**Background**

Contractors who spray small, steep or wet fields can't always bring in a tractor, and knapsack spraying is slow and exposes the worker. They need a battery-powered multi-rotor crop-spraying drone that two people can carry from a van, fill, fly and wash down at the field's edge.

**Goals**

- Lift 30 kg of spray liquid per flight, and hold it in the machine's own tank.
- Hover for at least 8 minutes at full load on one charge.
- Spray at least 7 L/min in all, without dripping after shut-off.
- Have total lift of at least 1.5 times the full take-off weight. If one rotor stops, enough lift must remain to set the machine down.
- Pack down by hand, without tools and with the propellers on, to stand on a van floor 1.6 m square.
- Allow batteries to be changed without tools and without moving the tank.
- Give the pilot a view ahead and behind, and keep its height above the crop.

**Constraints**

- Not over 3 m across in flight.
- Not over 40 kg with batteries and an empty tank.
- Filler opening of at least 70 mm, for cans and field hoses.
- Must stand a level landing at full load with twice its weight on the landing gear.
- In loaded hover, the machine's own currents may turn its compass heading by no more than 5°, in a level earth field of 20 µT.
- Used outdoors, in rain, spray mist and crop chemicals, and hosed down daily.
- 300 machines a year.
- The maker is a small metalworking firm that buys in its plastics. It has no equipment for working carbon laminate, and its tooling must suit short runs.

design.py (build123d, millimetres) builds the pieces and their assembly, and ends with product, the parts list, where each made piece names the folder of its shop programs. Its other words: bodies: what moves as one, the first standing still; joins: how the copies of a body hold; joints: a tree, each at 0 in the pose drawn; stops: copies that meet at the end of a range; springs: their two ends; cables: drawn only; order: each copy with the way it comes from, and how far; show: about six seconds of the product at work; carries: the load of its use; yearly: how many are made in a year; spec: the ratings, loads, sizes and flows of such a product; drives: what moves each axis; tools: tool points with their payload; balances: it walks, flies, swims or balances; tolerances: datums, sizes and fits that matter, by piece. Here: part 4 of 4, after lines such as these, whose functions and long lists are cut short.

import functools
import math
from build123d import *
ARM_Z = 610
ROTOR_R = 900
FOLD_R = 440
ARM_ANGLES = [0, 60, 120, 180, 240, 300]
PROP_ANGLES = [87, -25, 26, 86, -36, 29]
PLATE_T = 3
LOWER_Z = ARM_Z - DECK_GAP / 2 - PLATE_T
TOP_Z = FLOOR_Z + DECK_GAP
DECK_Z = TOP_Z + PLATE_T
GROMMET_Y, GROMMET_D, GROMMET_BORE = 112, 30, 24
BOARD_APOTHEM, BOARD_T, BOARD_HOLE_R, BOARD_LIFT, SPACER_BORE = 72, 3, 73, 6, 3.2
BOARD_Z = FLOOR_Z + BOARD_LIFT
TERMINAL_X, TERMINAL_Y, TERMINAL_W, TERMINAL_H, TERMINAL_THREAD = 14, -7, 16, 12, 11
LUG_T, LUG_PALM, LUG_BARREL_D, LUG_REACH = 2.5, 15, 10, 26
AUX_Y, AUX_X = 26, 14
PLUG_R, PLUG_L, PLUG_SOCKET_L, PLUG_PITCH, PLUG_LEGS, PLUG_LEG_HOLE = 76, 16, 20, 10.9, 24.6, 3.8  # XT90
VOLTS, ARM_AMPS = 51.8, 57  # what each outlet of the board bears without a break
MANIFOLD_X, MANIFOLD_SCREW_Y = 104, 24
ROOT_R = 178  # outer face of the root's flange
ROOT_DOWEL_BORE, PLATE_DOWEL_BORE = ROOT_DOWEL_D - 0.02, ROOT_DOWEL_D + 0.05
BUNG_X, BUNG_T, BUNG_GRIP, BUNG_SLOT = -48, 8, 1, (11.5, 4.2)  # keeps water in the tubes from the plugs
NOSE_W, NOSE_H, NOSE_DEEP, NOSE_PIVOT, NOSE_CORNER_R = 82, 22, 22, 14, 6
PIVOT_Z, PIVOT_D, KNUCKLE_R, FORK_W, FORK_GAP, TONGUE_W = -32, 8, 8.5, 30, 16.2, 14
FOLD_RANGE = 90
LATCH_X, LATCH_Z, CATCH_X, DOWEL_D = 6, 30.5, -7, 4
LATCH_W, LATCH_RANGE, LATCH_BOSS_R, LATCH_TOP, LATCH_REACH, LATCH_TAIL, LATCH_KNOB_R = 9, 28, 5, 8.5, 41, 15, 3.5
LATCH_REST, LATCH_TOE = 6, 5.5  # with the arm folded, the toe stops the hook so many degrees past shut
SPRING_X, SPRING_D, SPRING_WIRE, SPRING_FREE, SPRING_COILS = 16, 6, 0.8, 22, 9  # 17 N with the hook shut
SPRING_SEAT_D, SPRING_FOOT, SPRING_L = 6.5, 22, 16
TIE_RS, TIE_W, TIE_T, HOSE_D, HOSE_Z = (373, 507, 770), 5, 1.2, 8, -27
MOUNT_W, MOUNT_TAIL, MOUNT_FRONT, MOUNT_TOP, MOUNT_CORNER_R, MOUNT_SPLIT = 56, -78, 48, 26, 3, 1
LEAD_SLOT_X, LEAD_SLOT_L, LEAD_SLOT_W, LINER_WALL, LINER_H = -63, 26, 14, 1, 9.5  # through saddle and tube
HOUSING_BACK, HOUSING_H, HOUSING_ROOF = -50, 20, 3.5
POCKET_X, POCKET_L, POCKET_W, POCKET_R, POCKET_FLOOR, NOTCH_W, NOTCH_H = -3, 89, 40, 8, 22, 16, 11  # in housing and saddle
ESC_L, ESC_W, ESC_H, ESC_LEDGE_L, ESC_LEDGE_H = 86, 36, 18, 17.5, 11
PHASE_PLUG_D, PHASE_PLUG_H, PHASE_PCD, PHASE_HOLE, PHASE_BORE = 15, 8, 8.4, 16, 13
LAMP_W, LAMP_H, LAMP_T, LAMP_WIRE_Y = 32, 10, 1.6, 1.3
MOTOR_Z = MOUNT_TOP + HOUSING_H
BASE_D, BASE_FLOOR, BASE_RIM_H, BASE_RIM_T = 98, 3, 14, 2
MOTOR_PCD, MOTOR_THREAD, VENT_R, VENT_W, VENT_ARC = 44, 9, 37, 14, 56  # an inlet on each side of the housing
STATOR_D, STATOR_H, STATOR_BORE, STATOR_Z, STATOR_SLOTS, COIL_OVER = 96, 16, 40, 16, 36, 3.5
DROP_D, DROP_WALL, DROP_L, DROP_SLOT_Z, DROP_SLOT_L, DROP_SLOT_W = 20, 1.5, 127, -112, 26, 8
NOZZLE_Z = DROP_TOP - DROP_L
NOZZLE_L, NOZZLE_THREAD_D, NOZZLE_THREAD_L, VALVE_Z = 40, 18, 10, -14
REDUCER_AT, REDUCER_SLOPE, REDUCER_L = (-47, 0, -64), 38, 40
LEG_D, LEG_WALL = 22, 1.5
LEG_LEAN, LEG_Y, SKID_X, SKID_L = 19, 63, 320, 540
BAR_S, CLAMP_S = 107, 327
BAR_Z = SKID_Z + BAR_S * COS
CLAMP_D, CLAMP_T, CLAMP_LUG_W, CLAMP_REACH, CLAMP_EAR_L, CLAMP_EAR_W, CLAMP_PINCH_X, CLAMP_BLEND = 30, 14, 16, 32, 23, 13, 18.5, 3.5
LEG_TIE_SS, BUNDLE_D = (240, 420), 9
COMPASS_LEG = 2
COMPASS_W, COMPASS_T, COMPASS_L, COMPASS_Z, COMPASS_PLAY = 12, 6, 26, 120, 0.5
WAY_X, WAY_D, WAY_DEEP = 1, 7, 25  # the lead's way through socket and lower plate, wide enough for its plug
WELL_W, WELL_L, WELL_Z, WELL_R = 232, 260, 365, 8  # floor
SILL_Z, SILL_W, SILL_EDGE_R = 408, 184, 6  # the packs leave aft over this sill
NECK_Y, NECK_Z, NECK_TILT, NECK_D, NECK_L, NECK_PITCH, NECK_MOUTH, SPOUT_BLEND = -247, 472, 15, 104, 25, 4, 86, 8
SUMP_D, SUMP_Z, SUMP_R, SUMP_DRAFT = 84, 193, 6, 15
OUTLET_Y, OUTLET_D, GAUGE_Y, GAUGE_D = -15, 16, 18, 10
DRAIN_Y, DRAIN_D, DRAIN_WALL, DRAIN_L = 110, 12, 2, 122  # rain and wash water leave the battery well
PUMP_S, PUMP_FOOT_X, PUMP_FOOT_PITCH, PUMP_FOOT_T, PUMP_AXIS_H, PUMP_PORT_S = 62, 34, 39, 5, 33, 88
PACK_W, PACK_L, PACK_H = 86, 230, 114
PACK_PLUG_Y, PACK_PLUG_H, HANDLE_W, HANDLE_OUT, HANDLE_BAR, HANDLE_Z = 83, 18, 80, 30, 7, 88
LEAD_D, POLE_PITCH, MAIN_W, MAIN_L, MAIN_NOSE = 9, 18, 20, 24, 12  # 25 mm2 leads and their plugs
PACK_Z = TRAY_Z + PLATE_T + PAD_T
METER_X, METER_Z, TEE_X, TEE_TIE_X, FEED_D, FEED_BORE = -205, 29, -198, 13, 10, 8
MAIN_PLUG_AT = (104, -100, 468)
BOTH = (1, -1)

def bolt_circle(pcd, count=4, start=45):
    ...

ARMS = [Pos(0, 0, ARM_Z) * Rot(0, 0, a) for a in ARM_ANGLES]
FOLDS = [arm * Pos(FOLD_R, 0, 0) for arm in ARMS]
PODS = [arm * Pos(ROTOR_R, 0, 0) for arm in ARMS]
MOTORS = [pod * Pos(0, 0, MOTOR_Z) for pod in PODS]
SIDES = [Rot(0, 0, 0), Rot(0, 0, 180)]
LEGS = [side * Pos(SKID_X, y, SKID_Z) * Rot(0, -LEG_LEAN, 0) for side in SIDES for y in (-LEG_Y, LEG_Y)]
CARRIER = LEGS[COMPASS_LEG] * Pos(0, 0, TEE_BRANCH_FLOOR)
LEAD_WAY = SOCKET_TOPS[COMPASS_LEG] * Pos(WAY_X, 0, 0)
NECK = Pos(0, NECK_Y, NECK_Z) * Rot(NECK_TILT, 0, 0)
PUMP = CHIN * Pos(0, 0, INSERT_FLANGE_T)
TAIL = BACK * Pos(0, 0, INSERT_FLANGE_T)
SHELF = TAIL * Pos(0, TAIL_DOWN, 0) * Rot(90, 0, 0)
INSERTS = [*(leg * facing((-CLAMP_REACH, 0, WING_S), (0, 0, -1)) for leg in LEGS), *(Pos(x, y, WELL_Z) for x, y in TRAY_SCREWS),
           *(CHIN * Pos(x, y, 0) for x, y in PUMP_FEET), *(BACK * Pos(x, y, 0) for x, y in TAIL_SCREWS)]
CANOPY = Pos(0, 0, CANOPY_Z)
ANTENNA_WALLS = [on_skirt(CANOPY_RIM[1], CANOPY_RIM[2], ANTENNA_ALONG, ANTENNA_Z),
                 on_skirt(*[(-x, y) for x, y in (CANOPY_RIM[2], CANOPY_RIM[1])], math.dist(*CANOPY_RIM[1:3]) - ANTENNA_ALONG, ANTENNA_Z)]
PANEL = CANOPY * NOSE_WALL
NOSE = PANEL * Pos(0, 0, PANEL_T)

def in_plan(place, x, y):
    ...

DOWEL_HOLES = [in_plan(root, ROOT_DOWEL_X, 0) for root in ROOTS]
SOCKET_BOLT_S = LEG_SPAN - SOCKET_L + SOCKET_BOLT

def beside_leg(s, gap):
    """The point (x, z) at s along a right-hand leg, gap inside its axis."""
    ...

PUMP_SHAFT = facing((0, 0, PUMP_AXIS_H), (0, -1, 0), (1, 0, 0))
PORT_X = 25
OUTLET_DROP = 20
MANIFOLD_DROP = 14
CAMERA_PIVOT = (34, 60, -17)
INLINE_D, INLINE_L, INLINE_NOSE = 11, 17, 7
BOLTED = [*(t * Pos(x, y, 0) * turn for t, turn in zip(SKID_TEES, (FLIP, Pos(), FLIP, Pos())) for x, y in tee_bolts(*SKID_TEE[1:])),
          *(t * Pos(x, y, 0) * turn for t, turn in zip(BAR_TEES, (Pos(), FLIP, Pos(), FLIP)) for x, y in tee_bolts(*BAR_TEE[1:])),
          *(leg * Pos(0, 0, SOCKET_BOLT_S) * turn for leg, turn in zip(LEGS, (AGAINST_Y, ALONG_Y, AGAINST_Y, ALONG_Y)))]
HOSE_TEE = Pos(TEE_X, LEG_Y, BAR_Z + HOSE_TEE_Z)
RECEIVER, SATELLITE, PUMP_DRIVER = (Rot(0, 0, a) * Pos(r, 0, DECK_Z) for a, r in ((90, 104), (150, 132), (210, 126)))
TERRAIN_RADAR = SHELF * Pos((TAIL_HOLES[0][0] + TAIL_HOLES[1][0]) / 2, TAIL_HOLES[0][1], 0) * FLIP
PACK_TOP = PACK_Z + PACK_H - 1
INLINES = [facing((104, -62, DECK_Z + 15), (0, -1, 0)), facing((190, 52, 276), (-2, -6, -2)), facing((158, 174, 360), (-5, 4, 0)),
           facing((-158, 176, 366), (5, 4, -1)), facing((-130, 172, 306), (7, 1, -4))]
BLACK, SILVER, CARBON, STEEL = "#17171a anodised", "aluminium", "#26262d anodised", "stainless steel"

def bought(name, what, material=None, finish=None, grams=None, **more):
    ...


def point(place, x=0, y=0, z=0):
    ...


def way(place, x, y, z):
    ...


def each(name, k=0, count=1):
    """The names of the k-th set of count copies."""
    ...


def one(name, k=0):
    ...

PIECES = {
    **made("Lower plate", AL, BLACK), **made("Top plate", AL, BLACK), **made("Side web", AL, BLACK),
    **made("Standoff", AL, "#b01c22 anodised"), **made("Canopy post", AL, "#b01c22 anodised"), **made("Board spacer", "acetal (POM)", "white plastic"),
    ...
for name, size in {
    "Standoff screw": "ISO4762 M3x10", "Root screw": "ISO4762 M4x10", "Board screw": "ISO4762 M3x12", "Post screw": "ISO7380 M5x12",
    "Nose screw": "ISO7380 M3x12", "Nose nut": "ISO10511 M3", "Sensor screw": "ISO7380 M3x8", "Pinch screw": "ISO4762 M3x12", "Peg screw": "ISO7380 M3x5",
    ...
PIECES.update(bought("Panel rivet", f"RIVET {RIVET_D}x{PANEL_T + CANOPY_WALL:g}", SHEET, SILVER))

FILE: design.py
PIECES.update(bought("Canopy washer", "bonded sealing washer 5.3 x 15 x 1.2", "stainless steel 304", STEEL, 1.5))

BODIES, JOINS, JOINTS, STOPS, SPRINGS, DRIVES = {"frame": ["Lower plate-1"]}, [], [], [], [], []
PROPELLERS = [one("Propeller CW" if k % 2 else "Propeller CCW", k // 2) for k in range(6)]
for k, (fold, motor) in enumerate(zip(FOLDS, MOTORS)):
    arm, hook, rotor, folding = (f"{kind} {k + 1}" for kind in ("arm", "latch", "rotor", "fold"))
    a = functools.partial(one, k=k)
    ties, bushes, outer_rings, inner_rings = each("Hose tie", k, 3), each("Hinge bush", k, 2), each("Bearing outer ring", k, 2), each("Bearing inner ring", k, 2)
    BODIES[arm] = [*map(a, ("Hinge tongue", "Latch pin", "Latch spring", "Outer tube", "End cap", "Mount saddle", "Mount cap", "Speed controller", "Controller housing", "Lead cover", "Lamp board",
                            "Pod dowel", "Slot liner", "Phase plug", "Wave washer",
                            "Lamp lens", "Lead sleeve", "Phase grommet", "Motor base", "Motor stator", "Drop socket", "Drop screw", "Drop tube", "Nozzle body", "Nozzle screw", "Fan tip", "Nozzle cap", "Hose reducer")),
                   *each("Pinch screw", k, 4)[2:], each("Peg screw", k, 2)[1], *bushes, *ties[1:], *outer_rings, *each("Mount screw", k, 4),
                   *each("Housing screw", k, 4), *each("Cover screw", k, 2), *each("Lens screw", k, 2), *each("Motor screw", k, 4)]
    BODIES[hook] = [a("Latch")]
    BODIES[rotor] = [*map(a, ("Magnet ring", "Motor bell", "Rotor shaft", "Bearing spacer", "Shaft retainer", "Retainer screw", "Propeller seat", "Hub washer")),
                     PROPELLERS[k], *inner_rings, *each("Hub screw", k, 4)]
    JOINS += [[a(p), a(q), how] for p, q, how in (
        ("Inner tube", "Arm root", "glue"), ("Hinge fork", "Inner tube", "clamp"), ("Hinge tongue", "Outer tube", "clamp"), ("Catch pin", "Hinge fork", "press"), ("Pin key", "Hinge fork", "press"),
        ("Latch pin", "Hinge tongue", "press"), ("End cap", "Outer tube", "press"), ("Mount saddle", "Outer tube", "clamp"), ("Mount cap", "Outer tube", "clamp"),
        ("Speed controller", "Mount saddle", "glue"), ("Lamp board", "Controller housing", "glue"), ("Lead sleeve", "Controller housing", "press"), ("Motor stator", "Motor base", "glue"),
        ("Magnet ring", "Motor bell", "glue"), ("Rotor shaft", "Motor bell", "press"), ("Drop tube", "Drop socket", "glue"), ("Root bung", "Arm root", "press"),
        ("Pod dowel", "Mount saddle", "press"), ("Slot liner", "Mount saddle", "press"), ("Phase plug", "Speed controller", "press"))]
    JOINS += [*([b, a("Hinge tongue"), "press"] for b in bushes), [outer_rings[0], a("Motor base"), "glue"], *([r, a("Rotor shaft"), "press"] for r in inner_rings),
              *([d, a("Arm root"), "press"] for d in each("Root dowel", k, 2)), [ties[0], a("Inner tube"), "tie"], *([t, a("Outer tube"), "tie"] for t in ties[1:])]
    JOINTS += [{"name": folding, "type": "hinge", "on": "frame", "moves": arm, "at": point(fold, z=PIVOT_Z), "axis": way(fold, 0, 1, 0), "range": [0, FOLD_RANGE],
                "after": {hook: LATCH_RANGE}, "holds_by": [a("Latch"), a("Catch pin")]},
               {"name": hook, "type": "hinge", "on": arm, "moves": hook, "at": point(fold, LATCH_X, 0, LATCH_Z), "axis": way(fold, 0, 1, 0), "range": [-LATCH_REST, LATCH_RANGE], "after": {folding: FOLD_RANGE}},
               {"name": rotor, "type": "hinge", "on": arm, "moves": rotor, "at": point(motor), "axis": [0, 0, -1 if k % 2 else 1]}]
    STOPS += [*({"joint": folding, "at": at, "between": [a("Hinge tongue"), a("Hinge fork")]} for at in (0, FOLD_RANGE)),
              *({"joint": hook, "at": at, "between": [a("Latch"), a("Hinge tongue")]} for at in (-LATCH_REST, LATCH_RANGE))]
    SPRINGS.append({"copy": a("Latch spring"), "from": [arm, point(fold, SPRING_X, 0, SPRING_FOOT)], "to": [hook, point(fold, SPRING_X, 0, SPRING_FOOT + SPRING_L)]})
    DRIVES.append({"joint": rotor, "by": [a("Motor stator"), a("Magnet ring")], "rated": 5, "peak": 10, "speed": 24000})

BODIES.update({"pump rotor": ["Pump rotor-1"], "rear camera": ["Servo output-1", "Rear camera-1"], "cap": ["Tank cap-1", "Cap gasket-1", "Vent plug-1"]})
JOINTS += [{"name": "pump", "type": "hinge", "on": "frame", "moves": "pump rotor", "at": point(PUMP * PUMP_SHAFT), "axis": way(PUMP * PUMP_SHAFT, 0, 0, 1)},
           {"name": "camera tilt", "type": "hinge", "on": "frame", "moves": "rear camera", "at": point(SHELF, *CAMERA_PIVOT), "axis": [-1, 0, 0], "range": [0, 90]},
           {"name": "filler", "type": "screw", "on": "frame", "moves": "cap", "at": point(NECK), "axis": way(NECK, 0, 0, 1), "pitch": NECK_PITCH, "range": [0, 1800], "comes_out": True}]
DRIVES += [{"joint": "pump", "by": ["Pump case-1", "Pump rotor-1"], "rated": 0.25, "peak": 0.5, "speed": 21000},
           {"joint": "camera tilt", "by": ["Camera servo-1", "Servo output-1"], "rated": 0.1, "peak": 0.2, "speed": 300}]
DECK_UNITS = ["Flight controller-1", "Power module-1", "Receiver-1", "Pump driver-1", "Satellite unit-1", "Obstacle radar-1"]
JOINS += [*([unit, "Top plate-1", "glue"] for unit in DECK_UNITS),  # double-sided foam tape
          *([i, "Tank-1", "weld"] for i in each("Tank insert", 0, len(INSERTS))),
          *([one("Skid sleeve", n), one("Skid", n // 2), "press"] for n in range(4)), *([one("Tank clamp", n), one("Leg", n), "clamp"] for n in range(4)),
          ["Rear camera-1", "Servo output-1", "press"],  # a hub pushed onto a spline
          ["Filler neck-1", "Tank-1", "weld"], ["Well drain-1", "Tank-1", "weld"], ["Tank outlet-1", "Tank-1", "weld"], ["Level gauge-1", "Tank-1", "weld"], ["Battery pad-1", "Battery tray-1", "glue"],
          ["Vent plug-1", "Tank cap-1", "press"], ["Cap gasket-1", "Tank cap-1", "press"],  # the plug also has a barb, and the gasket lies behind the cap's thread
          ["Compass-1", "Compass carrier-1", "glue"], ["Way sleeve-1", "Lower plate-1", "press"],  # the compass is bedded in two-part epoxy on the flats of its pocket
          ["Flow meter-1", "Crossbar-1", "clamp"], *([t, held, "tie"] for t in each("Tee tie", 0, 2) for held in ("Crossbar-2", "Hose tee-1")),
          *([s, held, "tie"] for s in each("Battery strap", 0, 2) for held in each("Battery", 0, 2)), *([s, "Battery tray-1", "tie"] for s in each("Battery strap", 0, 2)),
          *([one("Leg tie", n), one("Leg", 1 + n // 2), "tie"] for n in range(4)), *([t, "Power board-1", "solder"] for t in each("Power terminal", 0, 2)),
          *([one(part, k), "Power board-1", "solder"] for part in ("Arm socket", "Arm fuse") for k in range(6)),
          *([one("Tank rail", n // 2), one("Tank insert", n), "press"] for n in range(4)), *([one("Terminal boot", n), one("Power terminal", n), "press"] for n in range(2)),
          ["Main plug-1", "Main socket-1", "press"], *([one("Pack plug", n), one("Battery", n), "press"] for n in range(2)),
          *([one("Lead plug", n), one("Lead socket", n), "press"] for n in range(len(INLINES))),
          *([one("Arm plug", k), one("Arm socket", k), "press"] for k in range(6))]  # a plug is held by its sprung contacts and comes out by hand

# Supply rails
#   51.8 V, 170 A in loaded hover, 285 A at the drives' rating, 480 A peak: two 7-cell packs -> pack plugs, in series -> main plug (the isolator) -> M8 terminals of the power board;
#       all by 25 mm2 silicone leads (21 W/m in hover, 2 K a second at the peak), laid in close pairs for the compass's sake;
#       the board's six layers of 6 oz copper rise 20 K at 300 A and about 55 K at the peak
#   51.8 V, 28 A each (80 A peak), fused 125 A: power board J3 to J8 -> XT90 plug -> 12 AWG pair through root, hinge and tube -> speed controller -> phase plug -> three 12 AWG leads -> stator
#   51.8 V, 2.5 A, fused 5 A: power board J10 -> pump driver -> four-core lead -> pump
#   51.8 V, 1 A, fused 2 A: power board J9 -> power module
#   5 V, 3 A: power module -> flight controller -> satellite unit, compass, flow meter, level gauge, camera servo
#   12 V, 3 A: power module -> flight controller's hub -> receiver, both radars, nose camera and searchlights
#   12 V, 0.1 A each: speed controller -> lamp board
# Signals: flight controller -> six speed controllers (PWM and ground) and pump driver; compass -> flight controller (CAN) by a four-core lead inside the leg; receiver -> two antennas by coaxial leads.
# There are no brakes or encoders, and no stop button: the pilot disarms by radio and pulls the main plug. If the radio is lost, the flight controller lands and stops all six motors.
RED, DARK, GREY, HOSE = "#b8201c rubber", "black rubber", "#8a8d92 rubber", "#dfe3e8 plastic"


def cable(d, finish, points, start, end, place=Pos(), bodies=("frame",), crossing=0):
    """A smooth run through points given in place; from the index crossing on, they lie on the last of bodies."""
    at = [Vector(point(place, *p)) for p in points]
    legs = [(b - a).normalized() for a, b in zip(at, at[1:])]
    ways = [way(place, *start), *([round(v, 4) for v in (a + b).normalized()] for a, b in zip(legs, legs[1:])), way(place, *end)]
    return {"d": d, "finish": finish, "through": [[bodies[-1] if n >= crossing else bodies[0], list(p), w] for n, (p, w) in enumerate(zip(at, ways))]}


X, Y, Z, NX, NY, NZ = (1, 0, 0), (0, 1, 0), (0, 0, 1), (-1, 0, 0), (0, -1, 0), (0, 0, -1)
PLUG_Z = BOARD_Z + BOARD_T + 5 - ARM_Z
ESC_BACK, ESC_FRONT, ESC_MID, LAMP_Z = POCKET_X - ESC_L / 2, POCKET_X + ESC_L / 2, POCKET_FLOOR + 8, MOUNT_TOP + HOUSING_H / 2
SLOPE = (math.cos(math.radians(REDUCER_SLOPE)), 0, -math.sin(math.radians(REDUCER_SLOPE)))
SLACK_STEP, SLACK_H, BRAID_HALF, CROSSING_HALF = 52, 12, 60, 25
CABLES = []
for k, (arm, pod) in enumerate(zip(ARMS, PODS)):
    both, moving = ("frame", f"arm {k + 1}"), (f"arm {k + 1}",)
    side, ahead = (1 if k in (0, 1, 5) else -1), (0, 1, 1, 0, -1, -1)[k]
    local = lambda x, y, z: tuple(point(arm.inverse(), x, y, z))
    turned = lambda *v: tuple(way(arm.inverse(), *v))
    # the waves in the tubes are the slack that folding takes up
    waves = lambda y, first, count: [(first + SLACK_STEP * n, y, SLACK_H * (-1) ** n) for n in range(count)]
    hinged = lambda y: [(FOLD_R + x, y, -5) for x in (-BRAID_HALF, -CROSSING_HALF, CROSSING_HALF, BRAID_HALF)]
    along = lambda y: [(ROOT_R + BUNG_X - 2, y, 0), (ROOT_R + BUNG_X + BUNG_T + 2, y, 0), *waves(y, 185, 4), *hinged(y), *waves(y, 535, 5),
                       (ROTOR_R - 112, y, -6), (ROTOR_R + LEAD_SLOT_X - 3, y, 19), (ROTOR_R + ESC_BACK, y, ESC_MID)]
    CABLES += [cable(4, colour, [(PLUG_R + PLUG_L, s * PLUG_PITCH / 2, PLUG_Z), *along(s * 3.6)], X, (1, 0, 0.15), arm, both, 9) for s, colour in ((-1, RED), (1, DARK))]
    pin_y = 30 + 6 * ahead
    CABLES.append(cable(2.5, GREY, [local(side * 22, pin_y, DECK_Z + 8), local(side * 44, pin_y - 10, DECK_Z - 2), *([local(side * 50, -10, TOP_Z - 12)] if ahead < 0 else []),
                                    (88, 0, 9), *along(0)], turned(side, 0, 0), (1, 0, 0.15), arm, both, 12 if ahead < 0 else 11))
    CABLES.append(cable(12, "black fabric", hinged(0), X, X, arm, both, 2))  # braided sleeve over the three leads
    # the phase leads lie in a loose arc under the coils, so that their plug draws out of the open housing
    for (x, y), colour, (turn, r) in zip(bolt_circle(PHASE_PCD, 3, 60), (RED, DARK, GREY), ((1, 34), (1, 42), (-1, 42))):
        arc = [(*in_plan(Rot(0, 0, 180 - turn * a), r, 0), MOTOR_Z + z) for a, z in ((24, 9.5), (60, 7), (95, 7))]
        CABLES.append(cable(4, colour, [(x - VENT_R, y, POCKET_FLOOR + ESC_LEDGE_H + PHASE_PLUG_H), (x - VENT_R, y, MOTOR_Z + BASE_FLOOR), *arc, (*in_plan(Rot(0, 0, 180 - turn * 130), 40.5, 0), MOTOR_Z + STATOR_Z - COIL_OVER)],
                            Z, (0.7, -0.6 * turn, 0.5), pod, moving))
    CABLES += [cable(1.4, colour, [(ESC_FRONT, y, LAMP_Z), (MOUNT_FRONT, y, LAMP_Z)], X, X, pod, moving) for y, colour in ((-LAMP_WIRE_Y, RED), (LAMP_WIRE_Y, DARK))]
    low = LOWER_Z - MANIFOLD_DROP
    feed = [local(side * MANIFOLD_X, ahead * 18, low), local(side * (MANIFOLD_X - 10), ahead * 90, low)] if ahead else [local(side * (MANIFOLD_X + 18), 0, low)]
    inlet, outlet = ([ROTOR_R * (n == 0) + p + s * v * REDUCER_L / 2 for n, (p, v) in enumerate(zip(REDUCER_AT, SLOPE))] for s in (-1, 1))
    CABLES.append(cable(HOSE_D, HOSE, [*feed, (205, 0, -39), (TIE_RS[0] - 20, 0, HOSE_Z), (TIE_RS[0] + 5, 0, HOSE_Z), (FOLD_R - 25, 23, -35), (FOLD_R + 25, 23, -35), (TIE_RS[1] - 5, 0, HOSE_Z),
                                       (TIE_RS[1] + 20, 0, HOSE_Z), (TIE_RS[2] - 20, 0, HOSE_Z), (TIE_RS[2] + 5, 0, HOSE_Z), inlet],
                        turned(0, ahead, 0) if ahead else X, SLOPE, arm, both, len(feed) + 4))
    CABLES.append(cable(6, HOSE, [outlet, (ROTOR_R - 9, 0, DROP_SLOT_Z), (ROTOR_R, 0, NOZZLE_Z + 22)], SLOPE, NZ, arm, moving))

(PX, PY, PZ), AUX_TOP = MAIN_PLUG_AT, BOARD_Z + BOARD_T + 12
POLE, POLE_Z = POLE_PITCH / 2, PACK_TOP + PACK_PLUG_H / 2
PLUG_IN, PLUG_OUT = (PACK_W - MAIN_W) / 2, (PACK_W + MAIN_W) / 2
LUG_AXIS = BOARD_Z + BOARD_T + TERMINAL_H + LUG_BARREL_D / 2 - 0.5
PORTS = [point(PUMP, s * (PORT_X + 18), -PUMP_PORT_S, PUMP_AXIS_H) for s in BOTH]
METER_AT, TEE_AT = (METER_X, -LEG_Y, BAR_Z + METER_Z), point(HOSE_TEE)
TIED = (LEG_D + BUNDLE_D) / 2

def down_leg(side, gap, aft):
    """Points down a rear leg: through the upper tie, round the tank clamp, through the lower tie."""
    low, high = LEG_TIE_SS
    stations = [(high + 18, aft), (high - 18, aft), (CLAMP_S - CLAMP_T / 2, aft + math.copysign(7, aft)), (low + 18, aft), (low - 18, aft)]
    return [(side * beside_leg(s, gap)[0], LEG_Y + y, beside_leg(s, gap)[1]) for s, y in stations]


def harness(side, gy, gap, aft):
    """From the far window through the rear grommet, along the plate above the packs' way out, and down the leg on that side."""
    y = GROMMET_Y + gy
    return [(-side * 48, 22 + gy, DECK_Z), (-side * 36, 62, ARM_Z + 10 + gy), (-side * 15, y - 6, LOWER_Z + 20), (0, y, LOWER_Z + 1.5), (side * 26, y, LOWER_Z - 9),
            (side * 82, y, LOWER_Z - 9), (side * (136 - gap), 98 + gy, 530), *down_leg(side, gap, aft)]


def service_loop(x, y, r, z, start, turn, count=7):
    """Slack for lifting the canopy: a loose turn above the deck, from the angle start."""
    return [(*in_plan(Pos(x, y, 0) * Rot(0, 0, start + turn * 60 * n), r, 0), DECK_Z + z + n) for n in range(count)]


def parted(d, finish, before, inline, beyond, start, end):
    """A lead in two lengths, with an in-line socket and plug between them."""
    along = way(inline, *Z)
    return [cable(d, finish, [*before, point(inline, z=-INLINE_L)], start, along), cable(d, finish, [point(inline, z=INLINE_L), *beyond], along, end)]


CABLES += [
    cable(LEAD_D, DARK, [(-PLUG_IN, PACK_PLUG_Y + POLE, POLE_Z), (PLUG_IN, PACK_PLUG_Y - POLE, POLE_Z)], X, X),
    cable(LEAD_D, RED, [(PLUG_OUT, PACK_PLUG_Y + POLE, POLE_Z), (84, 80, POLE_Z - 3), (97, 46, 476), (97, -14, 424), (PX - 3, PY + 42, 415), (PX, PY + POLE, PZ - MAIN_L)], X, Z),
    cable(LEAD_D, DARK, [(-PLUG_IN, PACK_PLUG_Y - POLE, POLE_Z), (0, PACK_PLUG_Y - 3, POLE_Z + 10), (PLUG_OUT - 6, PACK_PLUG_Y + POLE, POLE_Z + 14), (90, 80, POLE_Z + 5), (106, 46, 477), (106, -14, 420),
                         (PX + 1, PY + 30, 406), (PX, PY - POLE, PZ - MAIN_L)], X, Z),
    *(cable(LEAD_D, colour, [(PX, PY + s * POLE, PZ + MAIN_L), (PX - 22, PY + s * 5 - 16, PZ + 68), (34, -GROMMET_Y - 12 + s * 4.5, LOWER_Z - 41 - s * 2), (s * 5, -GROMMET_Y - 2, LOWER_Z),
                             (s * 10, 32 - GROMMET_Y, LUG_AXIS), (s * TERMINAL_X, TERMINAL_Y - LUG_REACH, LUG_AXIS)], Z, Y) for s, colour in ((1, RED), (-1, DARK))),
    cable(4, DARK, [(AUX_X, AUX_Y, AUX_TOP), (38, 8, TOP_Z - 6), (42, -18, DECK_Z + 6), (22, -34, DECK_Z + 7)], Z, NX),
    cable(4, DARK, [(-AUX_X, AUX_Y, AUX_TOP), (-40, 0, TOP_Z - 8), (-66, -28, DECK_Z + 5), point(PUMP_DRIVER, -14, 0, 7)], Z, way(PUMP_DRIVER, *X)),
    cable(3, RED, [(8, -13, DECK_Z + 8), (8, 13, DECK_Z + 8)], Y, Y),
    cable(3, DARK, [(0, 71, DECK_Z + 9), point(RECEIVER, -13, 0, 7)], Y, Y),
    cable(3, DARK, [(22, 18, DECK_Z + 13), (38, -10, DECK_Z + 20), (32, -70, DECK_Z + 16), (28, -92, DECK_Z + 14)], X, NY),
    cable(3, DARK, [(-22, 58, DECK_Z + 7), (-66, 52, DECK_Z + 8), point(SATELLITE, -5, 0, 6.5)], NX, way(SATELLITE, *X)),
    cable(3, DARK, [point(CARRIER, z=COMPASS_Z + COMPASS_L), *(point(LEGS[COMPASS_LEG], -LEG_D / 4, 0, SOCKET_BOLT_S - back) for back in (60, 10)),
                    *(point(LEAD_WAY, z=z) for z in (2 - WAY_DEEP, -8, PLATE_T, 22)), (-118, 51, TOP_Z - 15), (-98, 30, TOP_Z - 8), (-74, 24, DECK_Z + 2), (-46, 42, DECK_Z + 5), (-22, 46, DECK_Z + 5)], way(CARRIER, *Z), X),
    cable(2.5, GREY, [(-22, 18, DECK_Z + 13), (-60, 0, DECK_Z + 16), point(PUMP_DRIVER, -14, -14, 7)], NX, way(PUMP_DRIVER, *X)),
    *parted(3, DARK, [(22, 46, DECK_Z + 5), (52, 30, DECK_Z + 24), (92, -10, DECK_Z + 24)], INLINES[0],
            [*service_loop(66, -84, 28, 10, -30, -1), (56, -132, DECK_Z + 18), (24, -152, DECK_Z + 8), (12, -156, TOP_Z - 6), point(PANEL, z=-4), point(NOSE, z=NOSE_PIVOT - 8)], X, way(NOSE, *Z)),
    *(cable(1.5, DARK, [point(RECEIVER, 0, -s * 22, 6), (s * 56, 94, DECK_Z + 13), (s * 76, 50, DECK_Z + 15), *service_loop(s * 118, 0, 30, 7, 90 + s * 90, s, 10), (s * 158, 30, DECK_Z + 9),
                        (s * 160, 50, TOP_Z - 4), point(CANOPY * wall, z=-6)], (s, 0, 0), way(wall, *Z)) for s, wall in zip(BOTH, ANTENNA_WALLS)),
    *parted(5, DARK, [point(PUMP_DRIVER, -14, 14, 7), (-72, -42, DECK_Z + 14), (-56, -14, DECK_Z + 8), (-46, 20, TOP_Z - 4), *harness(1, 0, 1.8, TIED - 1.4)[1:9], (214, 92, 328), (206, 88, 296)], INLINES[1],
            [(152, -10, 256), (105, -110, 228), point(PUMP, 24, -45, PUMP_AXIS_H)], way(PUMP_DRIVER, *NX), NX),
    *parted(3, DARK, [(-22, 64, DECK_Z + 13), (-50, 52, DECK_Z + 18), *harness(1, 4.5, -2.6, TIED - 2.2)[:9], (202, 96, 372), (190, 140, 362)], INLINES[2],
            [(100, 194, 338), (44, 196, 321), point(SHELF, CAMERA_PIVOT[0] - 10, CAMERA_PIVOT[1] - 13, -18)], NX, Y),
    cable(2.5, DARK, [(22, 52, DECK_Z + 13), (44, 44, DECK_Z + 12), *harness(-1, -4.5, -2.8, TIED - 2.4), (-272, 84, 180), (-284, 50, 170), (-256, -45, 154), (METER_X - 17, -LEG_Y, METER_AT[2])], X, X),
    *parted(3, DARK, [(22, 64, DECK_Z + 13), (50, 52, DECK_Z + 18), *harness(-1, 4.5, 0, TIED - 2.2)[:9], (-202, 96, 372), (-190, 142, 370)], INLINES[3],
            [(-104, 214, 342), point(TERRAIN_RADAR, -28, 0, 9)], X, X),
    *parted(2.5, DARK, [(22, 58, DECK_Z + 7), (46, 48, DECK_Z + 9), *harness(-1, -2, 2.8, TIED - 2.4)[:9], (-200, 100, 364), (-176, 156, 336)], INLINES[4],
            [(-84, 156, 268), (-40, 100, 214), (-6, 54, 183), (0, GAUGE_Y + 9, SUMP_Z - 13)], X, NY),
    cable(2.5, DARK, [point(SHELF, CAMERA_PIVOT[0] - 4, CAMERA_PIVOT[1] - 13, -8), point(SHELF, CAMERA_PIVOT[0] + 10, CAMERA_PIVOT[1] - 30, -12),
                      point(SHELF, CAMERA_PIVOT[0] + 32, CAMERA_PIVOT[1] - 16, CAMERA_PIVOT[2]), point(SHELF * Pos(*CAMERA_PIVOT), 22)], NY, NX, bodies=("frame", "rear camera"), crossing=3),
    cable(FEED_D, HOSE, [(28, OUTLET_Y, SUMP_Z - OUTLET_DROP), (88, OUTLET_Y - 3, 172), (126, -58, 178), (90, PORTS[0][1], PORTS[0][2] - 3), PORTS[0]], X, NX),
    cable(FEED_D, HOSE, [PORTS[1], (-110, -128, 180), (-168, -152, 160), (METER_X, -122, METER_AT[2]), (METER_X, -LEG_Y - 28, METER_AT[2])], NX, Y),
    cable(FEED_D, HOSE, [(METER_X, 28 - LEG_Y, METER_AT[2]), (TEE_X, LEG_Y - 26, TEE_AT[2])], Y, Y),
    *(cable(HOSE_D, HOSE, [(TEE_X + s * 27, LEG_Y, TEE_AT[2]), *run, *down_leg(s, 0, -TIED)[::-1], (s * 135, 14, 505), (s * MANIFOLD_X, 0, LOWER_Z - 2 * MANIFOLD_DROP - 4)], (s, 0, 0), Z)
      for s, run in ((1, [*((x, LEG_Y, BAR_Z + 17) for x in (-60, 60, 170, 215)), (254, 50, 178)]), (-1, [(-254, 52, 175)]))),
]


def put(names, direction=None, travel=40):
    names = [names] if isinstance(names, str) else list(names)
    return {"put": names, "from": list(direction), "travel": travel} if direction else {"put": names}


def group(name, steps, direction, travel):
    return [{"group": name, "steps": steps}, put(f"@{name}", direction, travel)]


def bolt(n):
    return [put(one("Cross bolt", n), way(BOLTED[n], *Z), 35), put(one("Cross nut", n), way(BOLTED[n], *NZ), 8)]


def compass_steps():
    """The compass goes into the leg from below, lead first; tee, clamp, socket and lower plate then pass over that lead."""
    unit = [put("Compass carrier-1"), put("Carrier ring-1", way(CARRIER, *Z), 30), put("Compass-1", way(CARRIER, *Z), 25)]
    return [put(one("Leg", COMPASS_LEG)), *group("compass unit", unit, way(CARRIER, *NZ), COMPASS_Z + COMPASS_L + 5)]


def gear_side(n):
    steps = [put(one("Skid", n))]
    for j in (2 * n, 2 * n + 1):
        out, rise = way(SIDES[n], 0, 1 if j % 2 else -1, 0), way(LEGS[j], *Z)
        leg = group("compass leg", compass_steps(), rise, 35) if j == COMPASS_LEG else [put(one("Leg", j), rise, 35)]
        steps += [put(one("Skid tee", j), out, 250), put(one("Skid sleeve", j), out, 175), *leg, *bolt(2 * j), *bolt(2 * j + 1),
                  put(one("Crossbar tee", j), rise, 510), *bolt(8 + 2 * j), put(one("Tank clamp", j), rise, 270), put(one("Clamp screw", j), way(LEGS[j], *NY), 15),
                  put(one("Leg socket", j), rise, 50), *bolt(16 + j)]
    return steps


def arm_steps(k):
    a, out, left, right = functools.partial(one, k=k), way(ARMS[k], *X), way(ARMS[k], *Y), way(ARMS[k], *NY)
    ties, bushes, pinches, pegs = each("Hose tie", k, 3), each("Hinge bush", k, 2), each("Pinch screw", k, 4), each("Peg screw", k, 2)
    low, high = zip(each("Bearing outer ring", k, 2), each("Bearing inner ring", k, 2))
    rotor = [put(a("Motor bell")), put(a("Magnet ring"), NZ, 10), put(a("Rotor shaft"), Z, 45)]
    pod = [put(a("Motor base")), put(a("Motor stator"), Z, 25), put(low, NZ, 20), put(a("Bearing spacer"), Z, 25), put(a("Wave washer"), Z, 12), put(high, Z, 12), *group(f"rotor unit {k + 1}", rotor, Z, 35),
           put(a("Shaft retainer"), NZ, 10), put(a("Retainer screw"), NZ, 18), put(a("Controller housing"), NZ, 10), put(each("Motor screw", k, 4), NZ, 25),
           put(a("Phase grommet"), NZ, 25), put(a("Lead sleeve"), out, 14), put(a("Lamp board"), out, 10), put(a("Lamp lens"), out, 10), put(each("Lens screw", k, 2), out, 20),
           *group(f"saddle unit {k + 1}", [put(a("Mount saddle")), put(a("Pod dowel"), Z, 12), put(a("Slot liner"), Z, 12), put(a("Speed controller"), Z, 10), put(a("Phase plug"), Z, 10),
                                          put(a("Lead cover"), Z, 10), put(each("Cover screw", k, 2), Z, 30)], NZ, 20),
           put(each("Housing screw", k, 4), NZ, 35)]
    drop = [put(a("Mount cap")), put(a("Drop socket"), NZ, 10), put(a("Drop screw"), Z, 35), put(a("Drop tube"), NZ, 50), put(a("Nozzle body"), NZ, 30),
            put(a("Nozzle screw"), way(ARMS[k], *NX), 10), put(a("Fan tip"), NZ, 10), put(a("Nozzle cap"), NZ, 25)]
    return [*group(f"fork unit {k + 1}", [put(a("Hinge fork")), put(a("Catch pin"), left, 22), put(a("Pin key"), left, 10)], out, 55), put(pegs[0], Z, 10), put(pinches[:2], Z, 25),
            *group(f"tongue unit {k + 1}", [put(a("Hinge tongue")), put(bushes[0], left, 10), put(bushes[1], right, 10)], out, 25),
            put(a("Hinge pin"), left, 45), put(a("Disc spring"), right, 15), put(a("Hinge washer"), right, 15), put(a("Hinge nut"), right, 15),
            put(a("Latch spring"), Z, 20), put(a("Latch"), Z, 20), put(a("Latch pin"), left, 22),
            put(a("Outer tube"), out, 55), put(pegs[1], Z, 10), put(pinches[2:], Z, 25),
            *group(f"power pod {k + 1}", pod, Z, 30), *group(f"drop unit {k + 1}", drop, NZ, 30), put(each("Mount screw", k, 4), NZ, 40),
            put(a("End cap"), out, 28), put(a("Hose reducer"), left, 30), {"put": ties, "in_place": "tied"}]


def tank_steps():
    inserts, screws, out = each("Tank insert", 0, len(INSERTS)), each("Insert screw", 0, 11), way(PUMP, *Z)
    tail = [put("Tail bracket-1"), put("Terrain radar-1", NZ, 10), put(["Camera servo-1", "Servo output-1"], NZ, 10), put("Rear camera-1", X, 12), put(each("Sensor screw", 0, 6)[2:], way(SHELF, *Z), 12)]
    return [put("Tank-1"), put("Filler neck-1", way(NECK, *Z), 10), put("Well drain-1", Z, DRAIN_L + 5), *(put(name, way(place, *Z), 18) for name, place in zip(inserts, INSERTS)), put(["Tank outlet-1", "Level gauge-1"], NZ, 32),
            *(put(one("Tank rail", n), way(LEGS[2 * n], *NZ), 8) for n in range(2)),
            put(["Pump case-1", "Pump rotor-1", *each("Pump port", 0, 2)], out, 20), put(screws[:4], out, 18), put("Battery tray-1", Z, 95), put(screws[4:8], Z, 95), put("Battery pad-1", Z, 95),
            *group("tail unit", tail, Y, 20), put(screws[8:], way(TAIL, *Z), 18),
            *group("cap unit", [put("Tank cap-1"), put("Cap gasket-1", way(NECK, *NZ), 28), put("Vent plug-1", way(NECK, *Z), 12)], way(NECK, *Z), 30)]


NOSE_OUT = way(NOSE, *Z)
canopy_steps = [put("Canopy-1"), put("Nose panel-1", NOSE_OUT, 10), put(each("Panel rivet", 0, 4), NOSE_OUT, 10), put("Nose bracket-1", NOSE_OUT, 10), put(each("Nose screw", 0, 2), NOSE_OUT, 30), put(each("Nose washer", 0, 2), way(NOSE, *NZ), 10), put(each("Nose nut", 0, 2), way(NOSE, *NZ), 12),
                put(["Nose camera-1", *each("Searchlight", 0, 2)], NOSE_OUT, 25), put("Sensor screw-1", way(NOSE, *X), 12), put("Sensor screw-2", way(NOSE, *NX), 12),
                *(step for n, wall in enumerate(ANTENNA_WALLS) for step in (put(one("Antenna", n), way(wall, *Z), 12), put(one("Antenna nut", n), way(wall, *NZ), 10)))]
hub_steps = [put("Lower plate-1"), put(each("Grommet", 0, 2), Z, 10), put(each("Board spacer", 0, 6), Z, 10), *group("board unit", [put("Power board-1"), put(each("Arm socket", 0, 6) + each("Arm fuse", 0, 6) + each("Power terminal", 0, 2), Z, 10)], Z, 10),
             put(each("Board screw", 0, 6), Z, 16), put(each("Cable lug", 0, 2), Z, 10), put(each("Terminal screw", 0, 2), Z, 14), put(each("Terminal boot", 0, 2), Z, 25),
             *(put(one("Arm plug", k), way(ARMS[k], *X), 12) for k in range(6)),
             *(step for k in range(6) for step in group(f"inner arm {k + 1}", [put(one("Arm root", k)), put(one("Root dowel", 2 * k), NZ, 12), put(one("Root dowel", 2 * k + 1), Z, 12),
                                                                          put(one("Inner tube", k), way(ARMS[k], *X), 100), put(one("Root peg screw", k), NZ, 12),
                                                                          put(one("Root bung", k), way(ARMS[k], *NX), 30)], Z, 20)),
             put(each("Root screw", 0, 24), NZ, 14), put(each("Standoff", 0, 4), Z, 55), put(each("Standoff screw", 0, 8)[0::2], NZ, 14),
             put(each("Manifold", 0, 2), NZ, 10), put(each("Manifold screw", 0, 4), NZ, 30)]
ORDER = [*gear_side(0), put(each("Crossbar", 0, 2), NX, 35), put("Flow meter-1", NX, 75), put("Hose tee-1", Z, 20), {"put": each("Tee tie", 0, 2), "in_place": "tied"},
         *group("left gear", gear_side(1), NX, 35), *(step for j in range(4) for step in bolt(9 + 2 * j)),
         *group("hub", hub_steps, Z, 60), put(each("Socket screw", 0, 12), Z, 60), put("Way sleeve-1", Z, 30), put(each("Side web", 0, 2), Z, 60),
         *group("deck", [put("Top plate-1"), put(each("Edge trim", 0, 2), Z, 10), put("Canopy post-1", Z, 10), put("Post screw-1", NZ, 16), put(DECK_UNITS, Z, 10)], Z, 20),
         put(each("Root screw", 1, 24), Z, 14), put(each("Standoff screw", 0, 8)[1::2], Z, 14),
         {"group": "tank unit", "steps": tank_steps()}, {"put": ["@tank unit"], "path": [[0, 0, 6], [0, -420, 0]]},
         *(put(one("Tank screw", j), way(LEGS[j], *NZ), 30) for j in range(4)), {"put": each("Leg tie", 0, 4), "in_place": "tied"},
         *(step for k in range(6) for step in arm_steps(k)),
         *(step for n, place in enumerate(INLINES) for step in (put(one("Lead socket", n), way(place, *NZ), 5), put(one("Lead plug", n), way(place, *Z), 10))),
         *group("canopy unit", canopy_steps, Z, 150), put("Canopy washer-1", Z, 15), put("Post screw-2", Z, 25),
         *({"put": [pack], "path": [[0, 0, SILL_Z - PACK_Z + 3], [0, 320, 0]]} for pack in each("Battery", 0, 2)), {"put": each("Battery strap", 0, 2), "in_place": "threaded"},
         put(each("Pack plug", 0, 2), Z, 15), put("Main socket-1", Z, 30), put("Main plug-1", Z, 15),
         put(each("Propeller seat", 0, 6), Z, 20), put(PROPELLERS, Z, 15), put(each("Hub washer", 0, 6), Z, 10), put(each("Hub screw", 0, 24), Z, 35)]

# for folding, the blades are parked 80 degrees from their arms, so that neighbours pass each other
PARKED = {f"rotor {k + 1}": (80 - (p - a) % 180) * (-1) ** k for k, (p, a) in enumerate(zip(PROP_ANGLES, ARM_ANGLES))}

product = {
    "name": "Six-rotor crop-spraying drone (hexacopter), outdoor",
    "yearly": 300,
    "pieces": PIECES,
    "bodies": BODIES,
    "joins": JOINS,
    "joints": JOINTS,
    "stops": STOPS,
    "springs": SPRINGS,
    "drives": DRIVES,
    "tools": [{"on": "Tank-1", "at": [0, 0, WELL_Z], "payload_kg": 30}],
    "balances": True,
    "tolerances": {plate: {"features": [{"at": [x, y, PLATE_T / 2], "d": PLATE_DOWEL_BORE, "position": 0.04} for x, y in DOWEL_HOLES]} for plate in ("Lower plate", "Top plate")},  # reamed on the mill
    "cables": CABLES,
    "order": ORDER,
    "show": [{"move": {**{f"latch {n}": LATCH_RANGE for n in range(1, 7)}, **PARKED}, "seconds": 0.4},
             {"move": {f"fold {n}": FOLD_RANGE for n in range(1, 7)}, "seconds": 1},
             {"move": {f"fold {n}": 0 for n in range(1, 7)}, "seconds": 1},
             {"move": {f"latch {n}": 0 for n in range(1, 7)}, "seconds": 0.4},
             {"light": True, "seconds": 0.3},
             {"move": {**{f"rotor {n}": 1800 for n in range(1, 7)}, "pump": 1800, "camera tilt": 90}, "seconds": 3, "steady": True}],
    "carries": [{"on": ["Tank-1"], "newtons": 300}],
    "spec": {"grams": 32900, "volts": VOLTS, "watts": 8800, "run_hours": 0.135, "rpm": 2700, "use": "outdoor, wet",
             "loads": [{"on": "Motor base-1", "newtons": 190, "way": list(Z), "at": point(MOTORS[0])}],
             "flows": [{"of": "water", "bar": 0.03, "in": point(NECK, z=-10), "out": [26, OUTLET_Y, SUMP_Z - OUTLET_DROP], "bore": 8},
                       {"of": "water", "bar": 4, "in": point(PODS[0], z=NOZZLE_Z + 20), "out": point(PODS[0], z=NOZZLE_Z - NOZZLE_L - 9), "bore": 1.2}]},
}
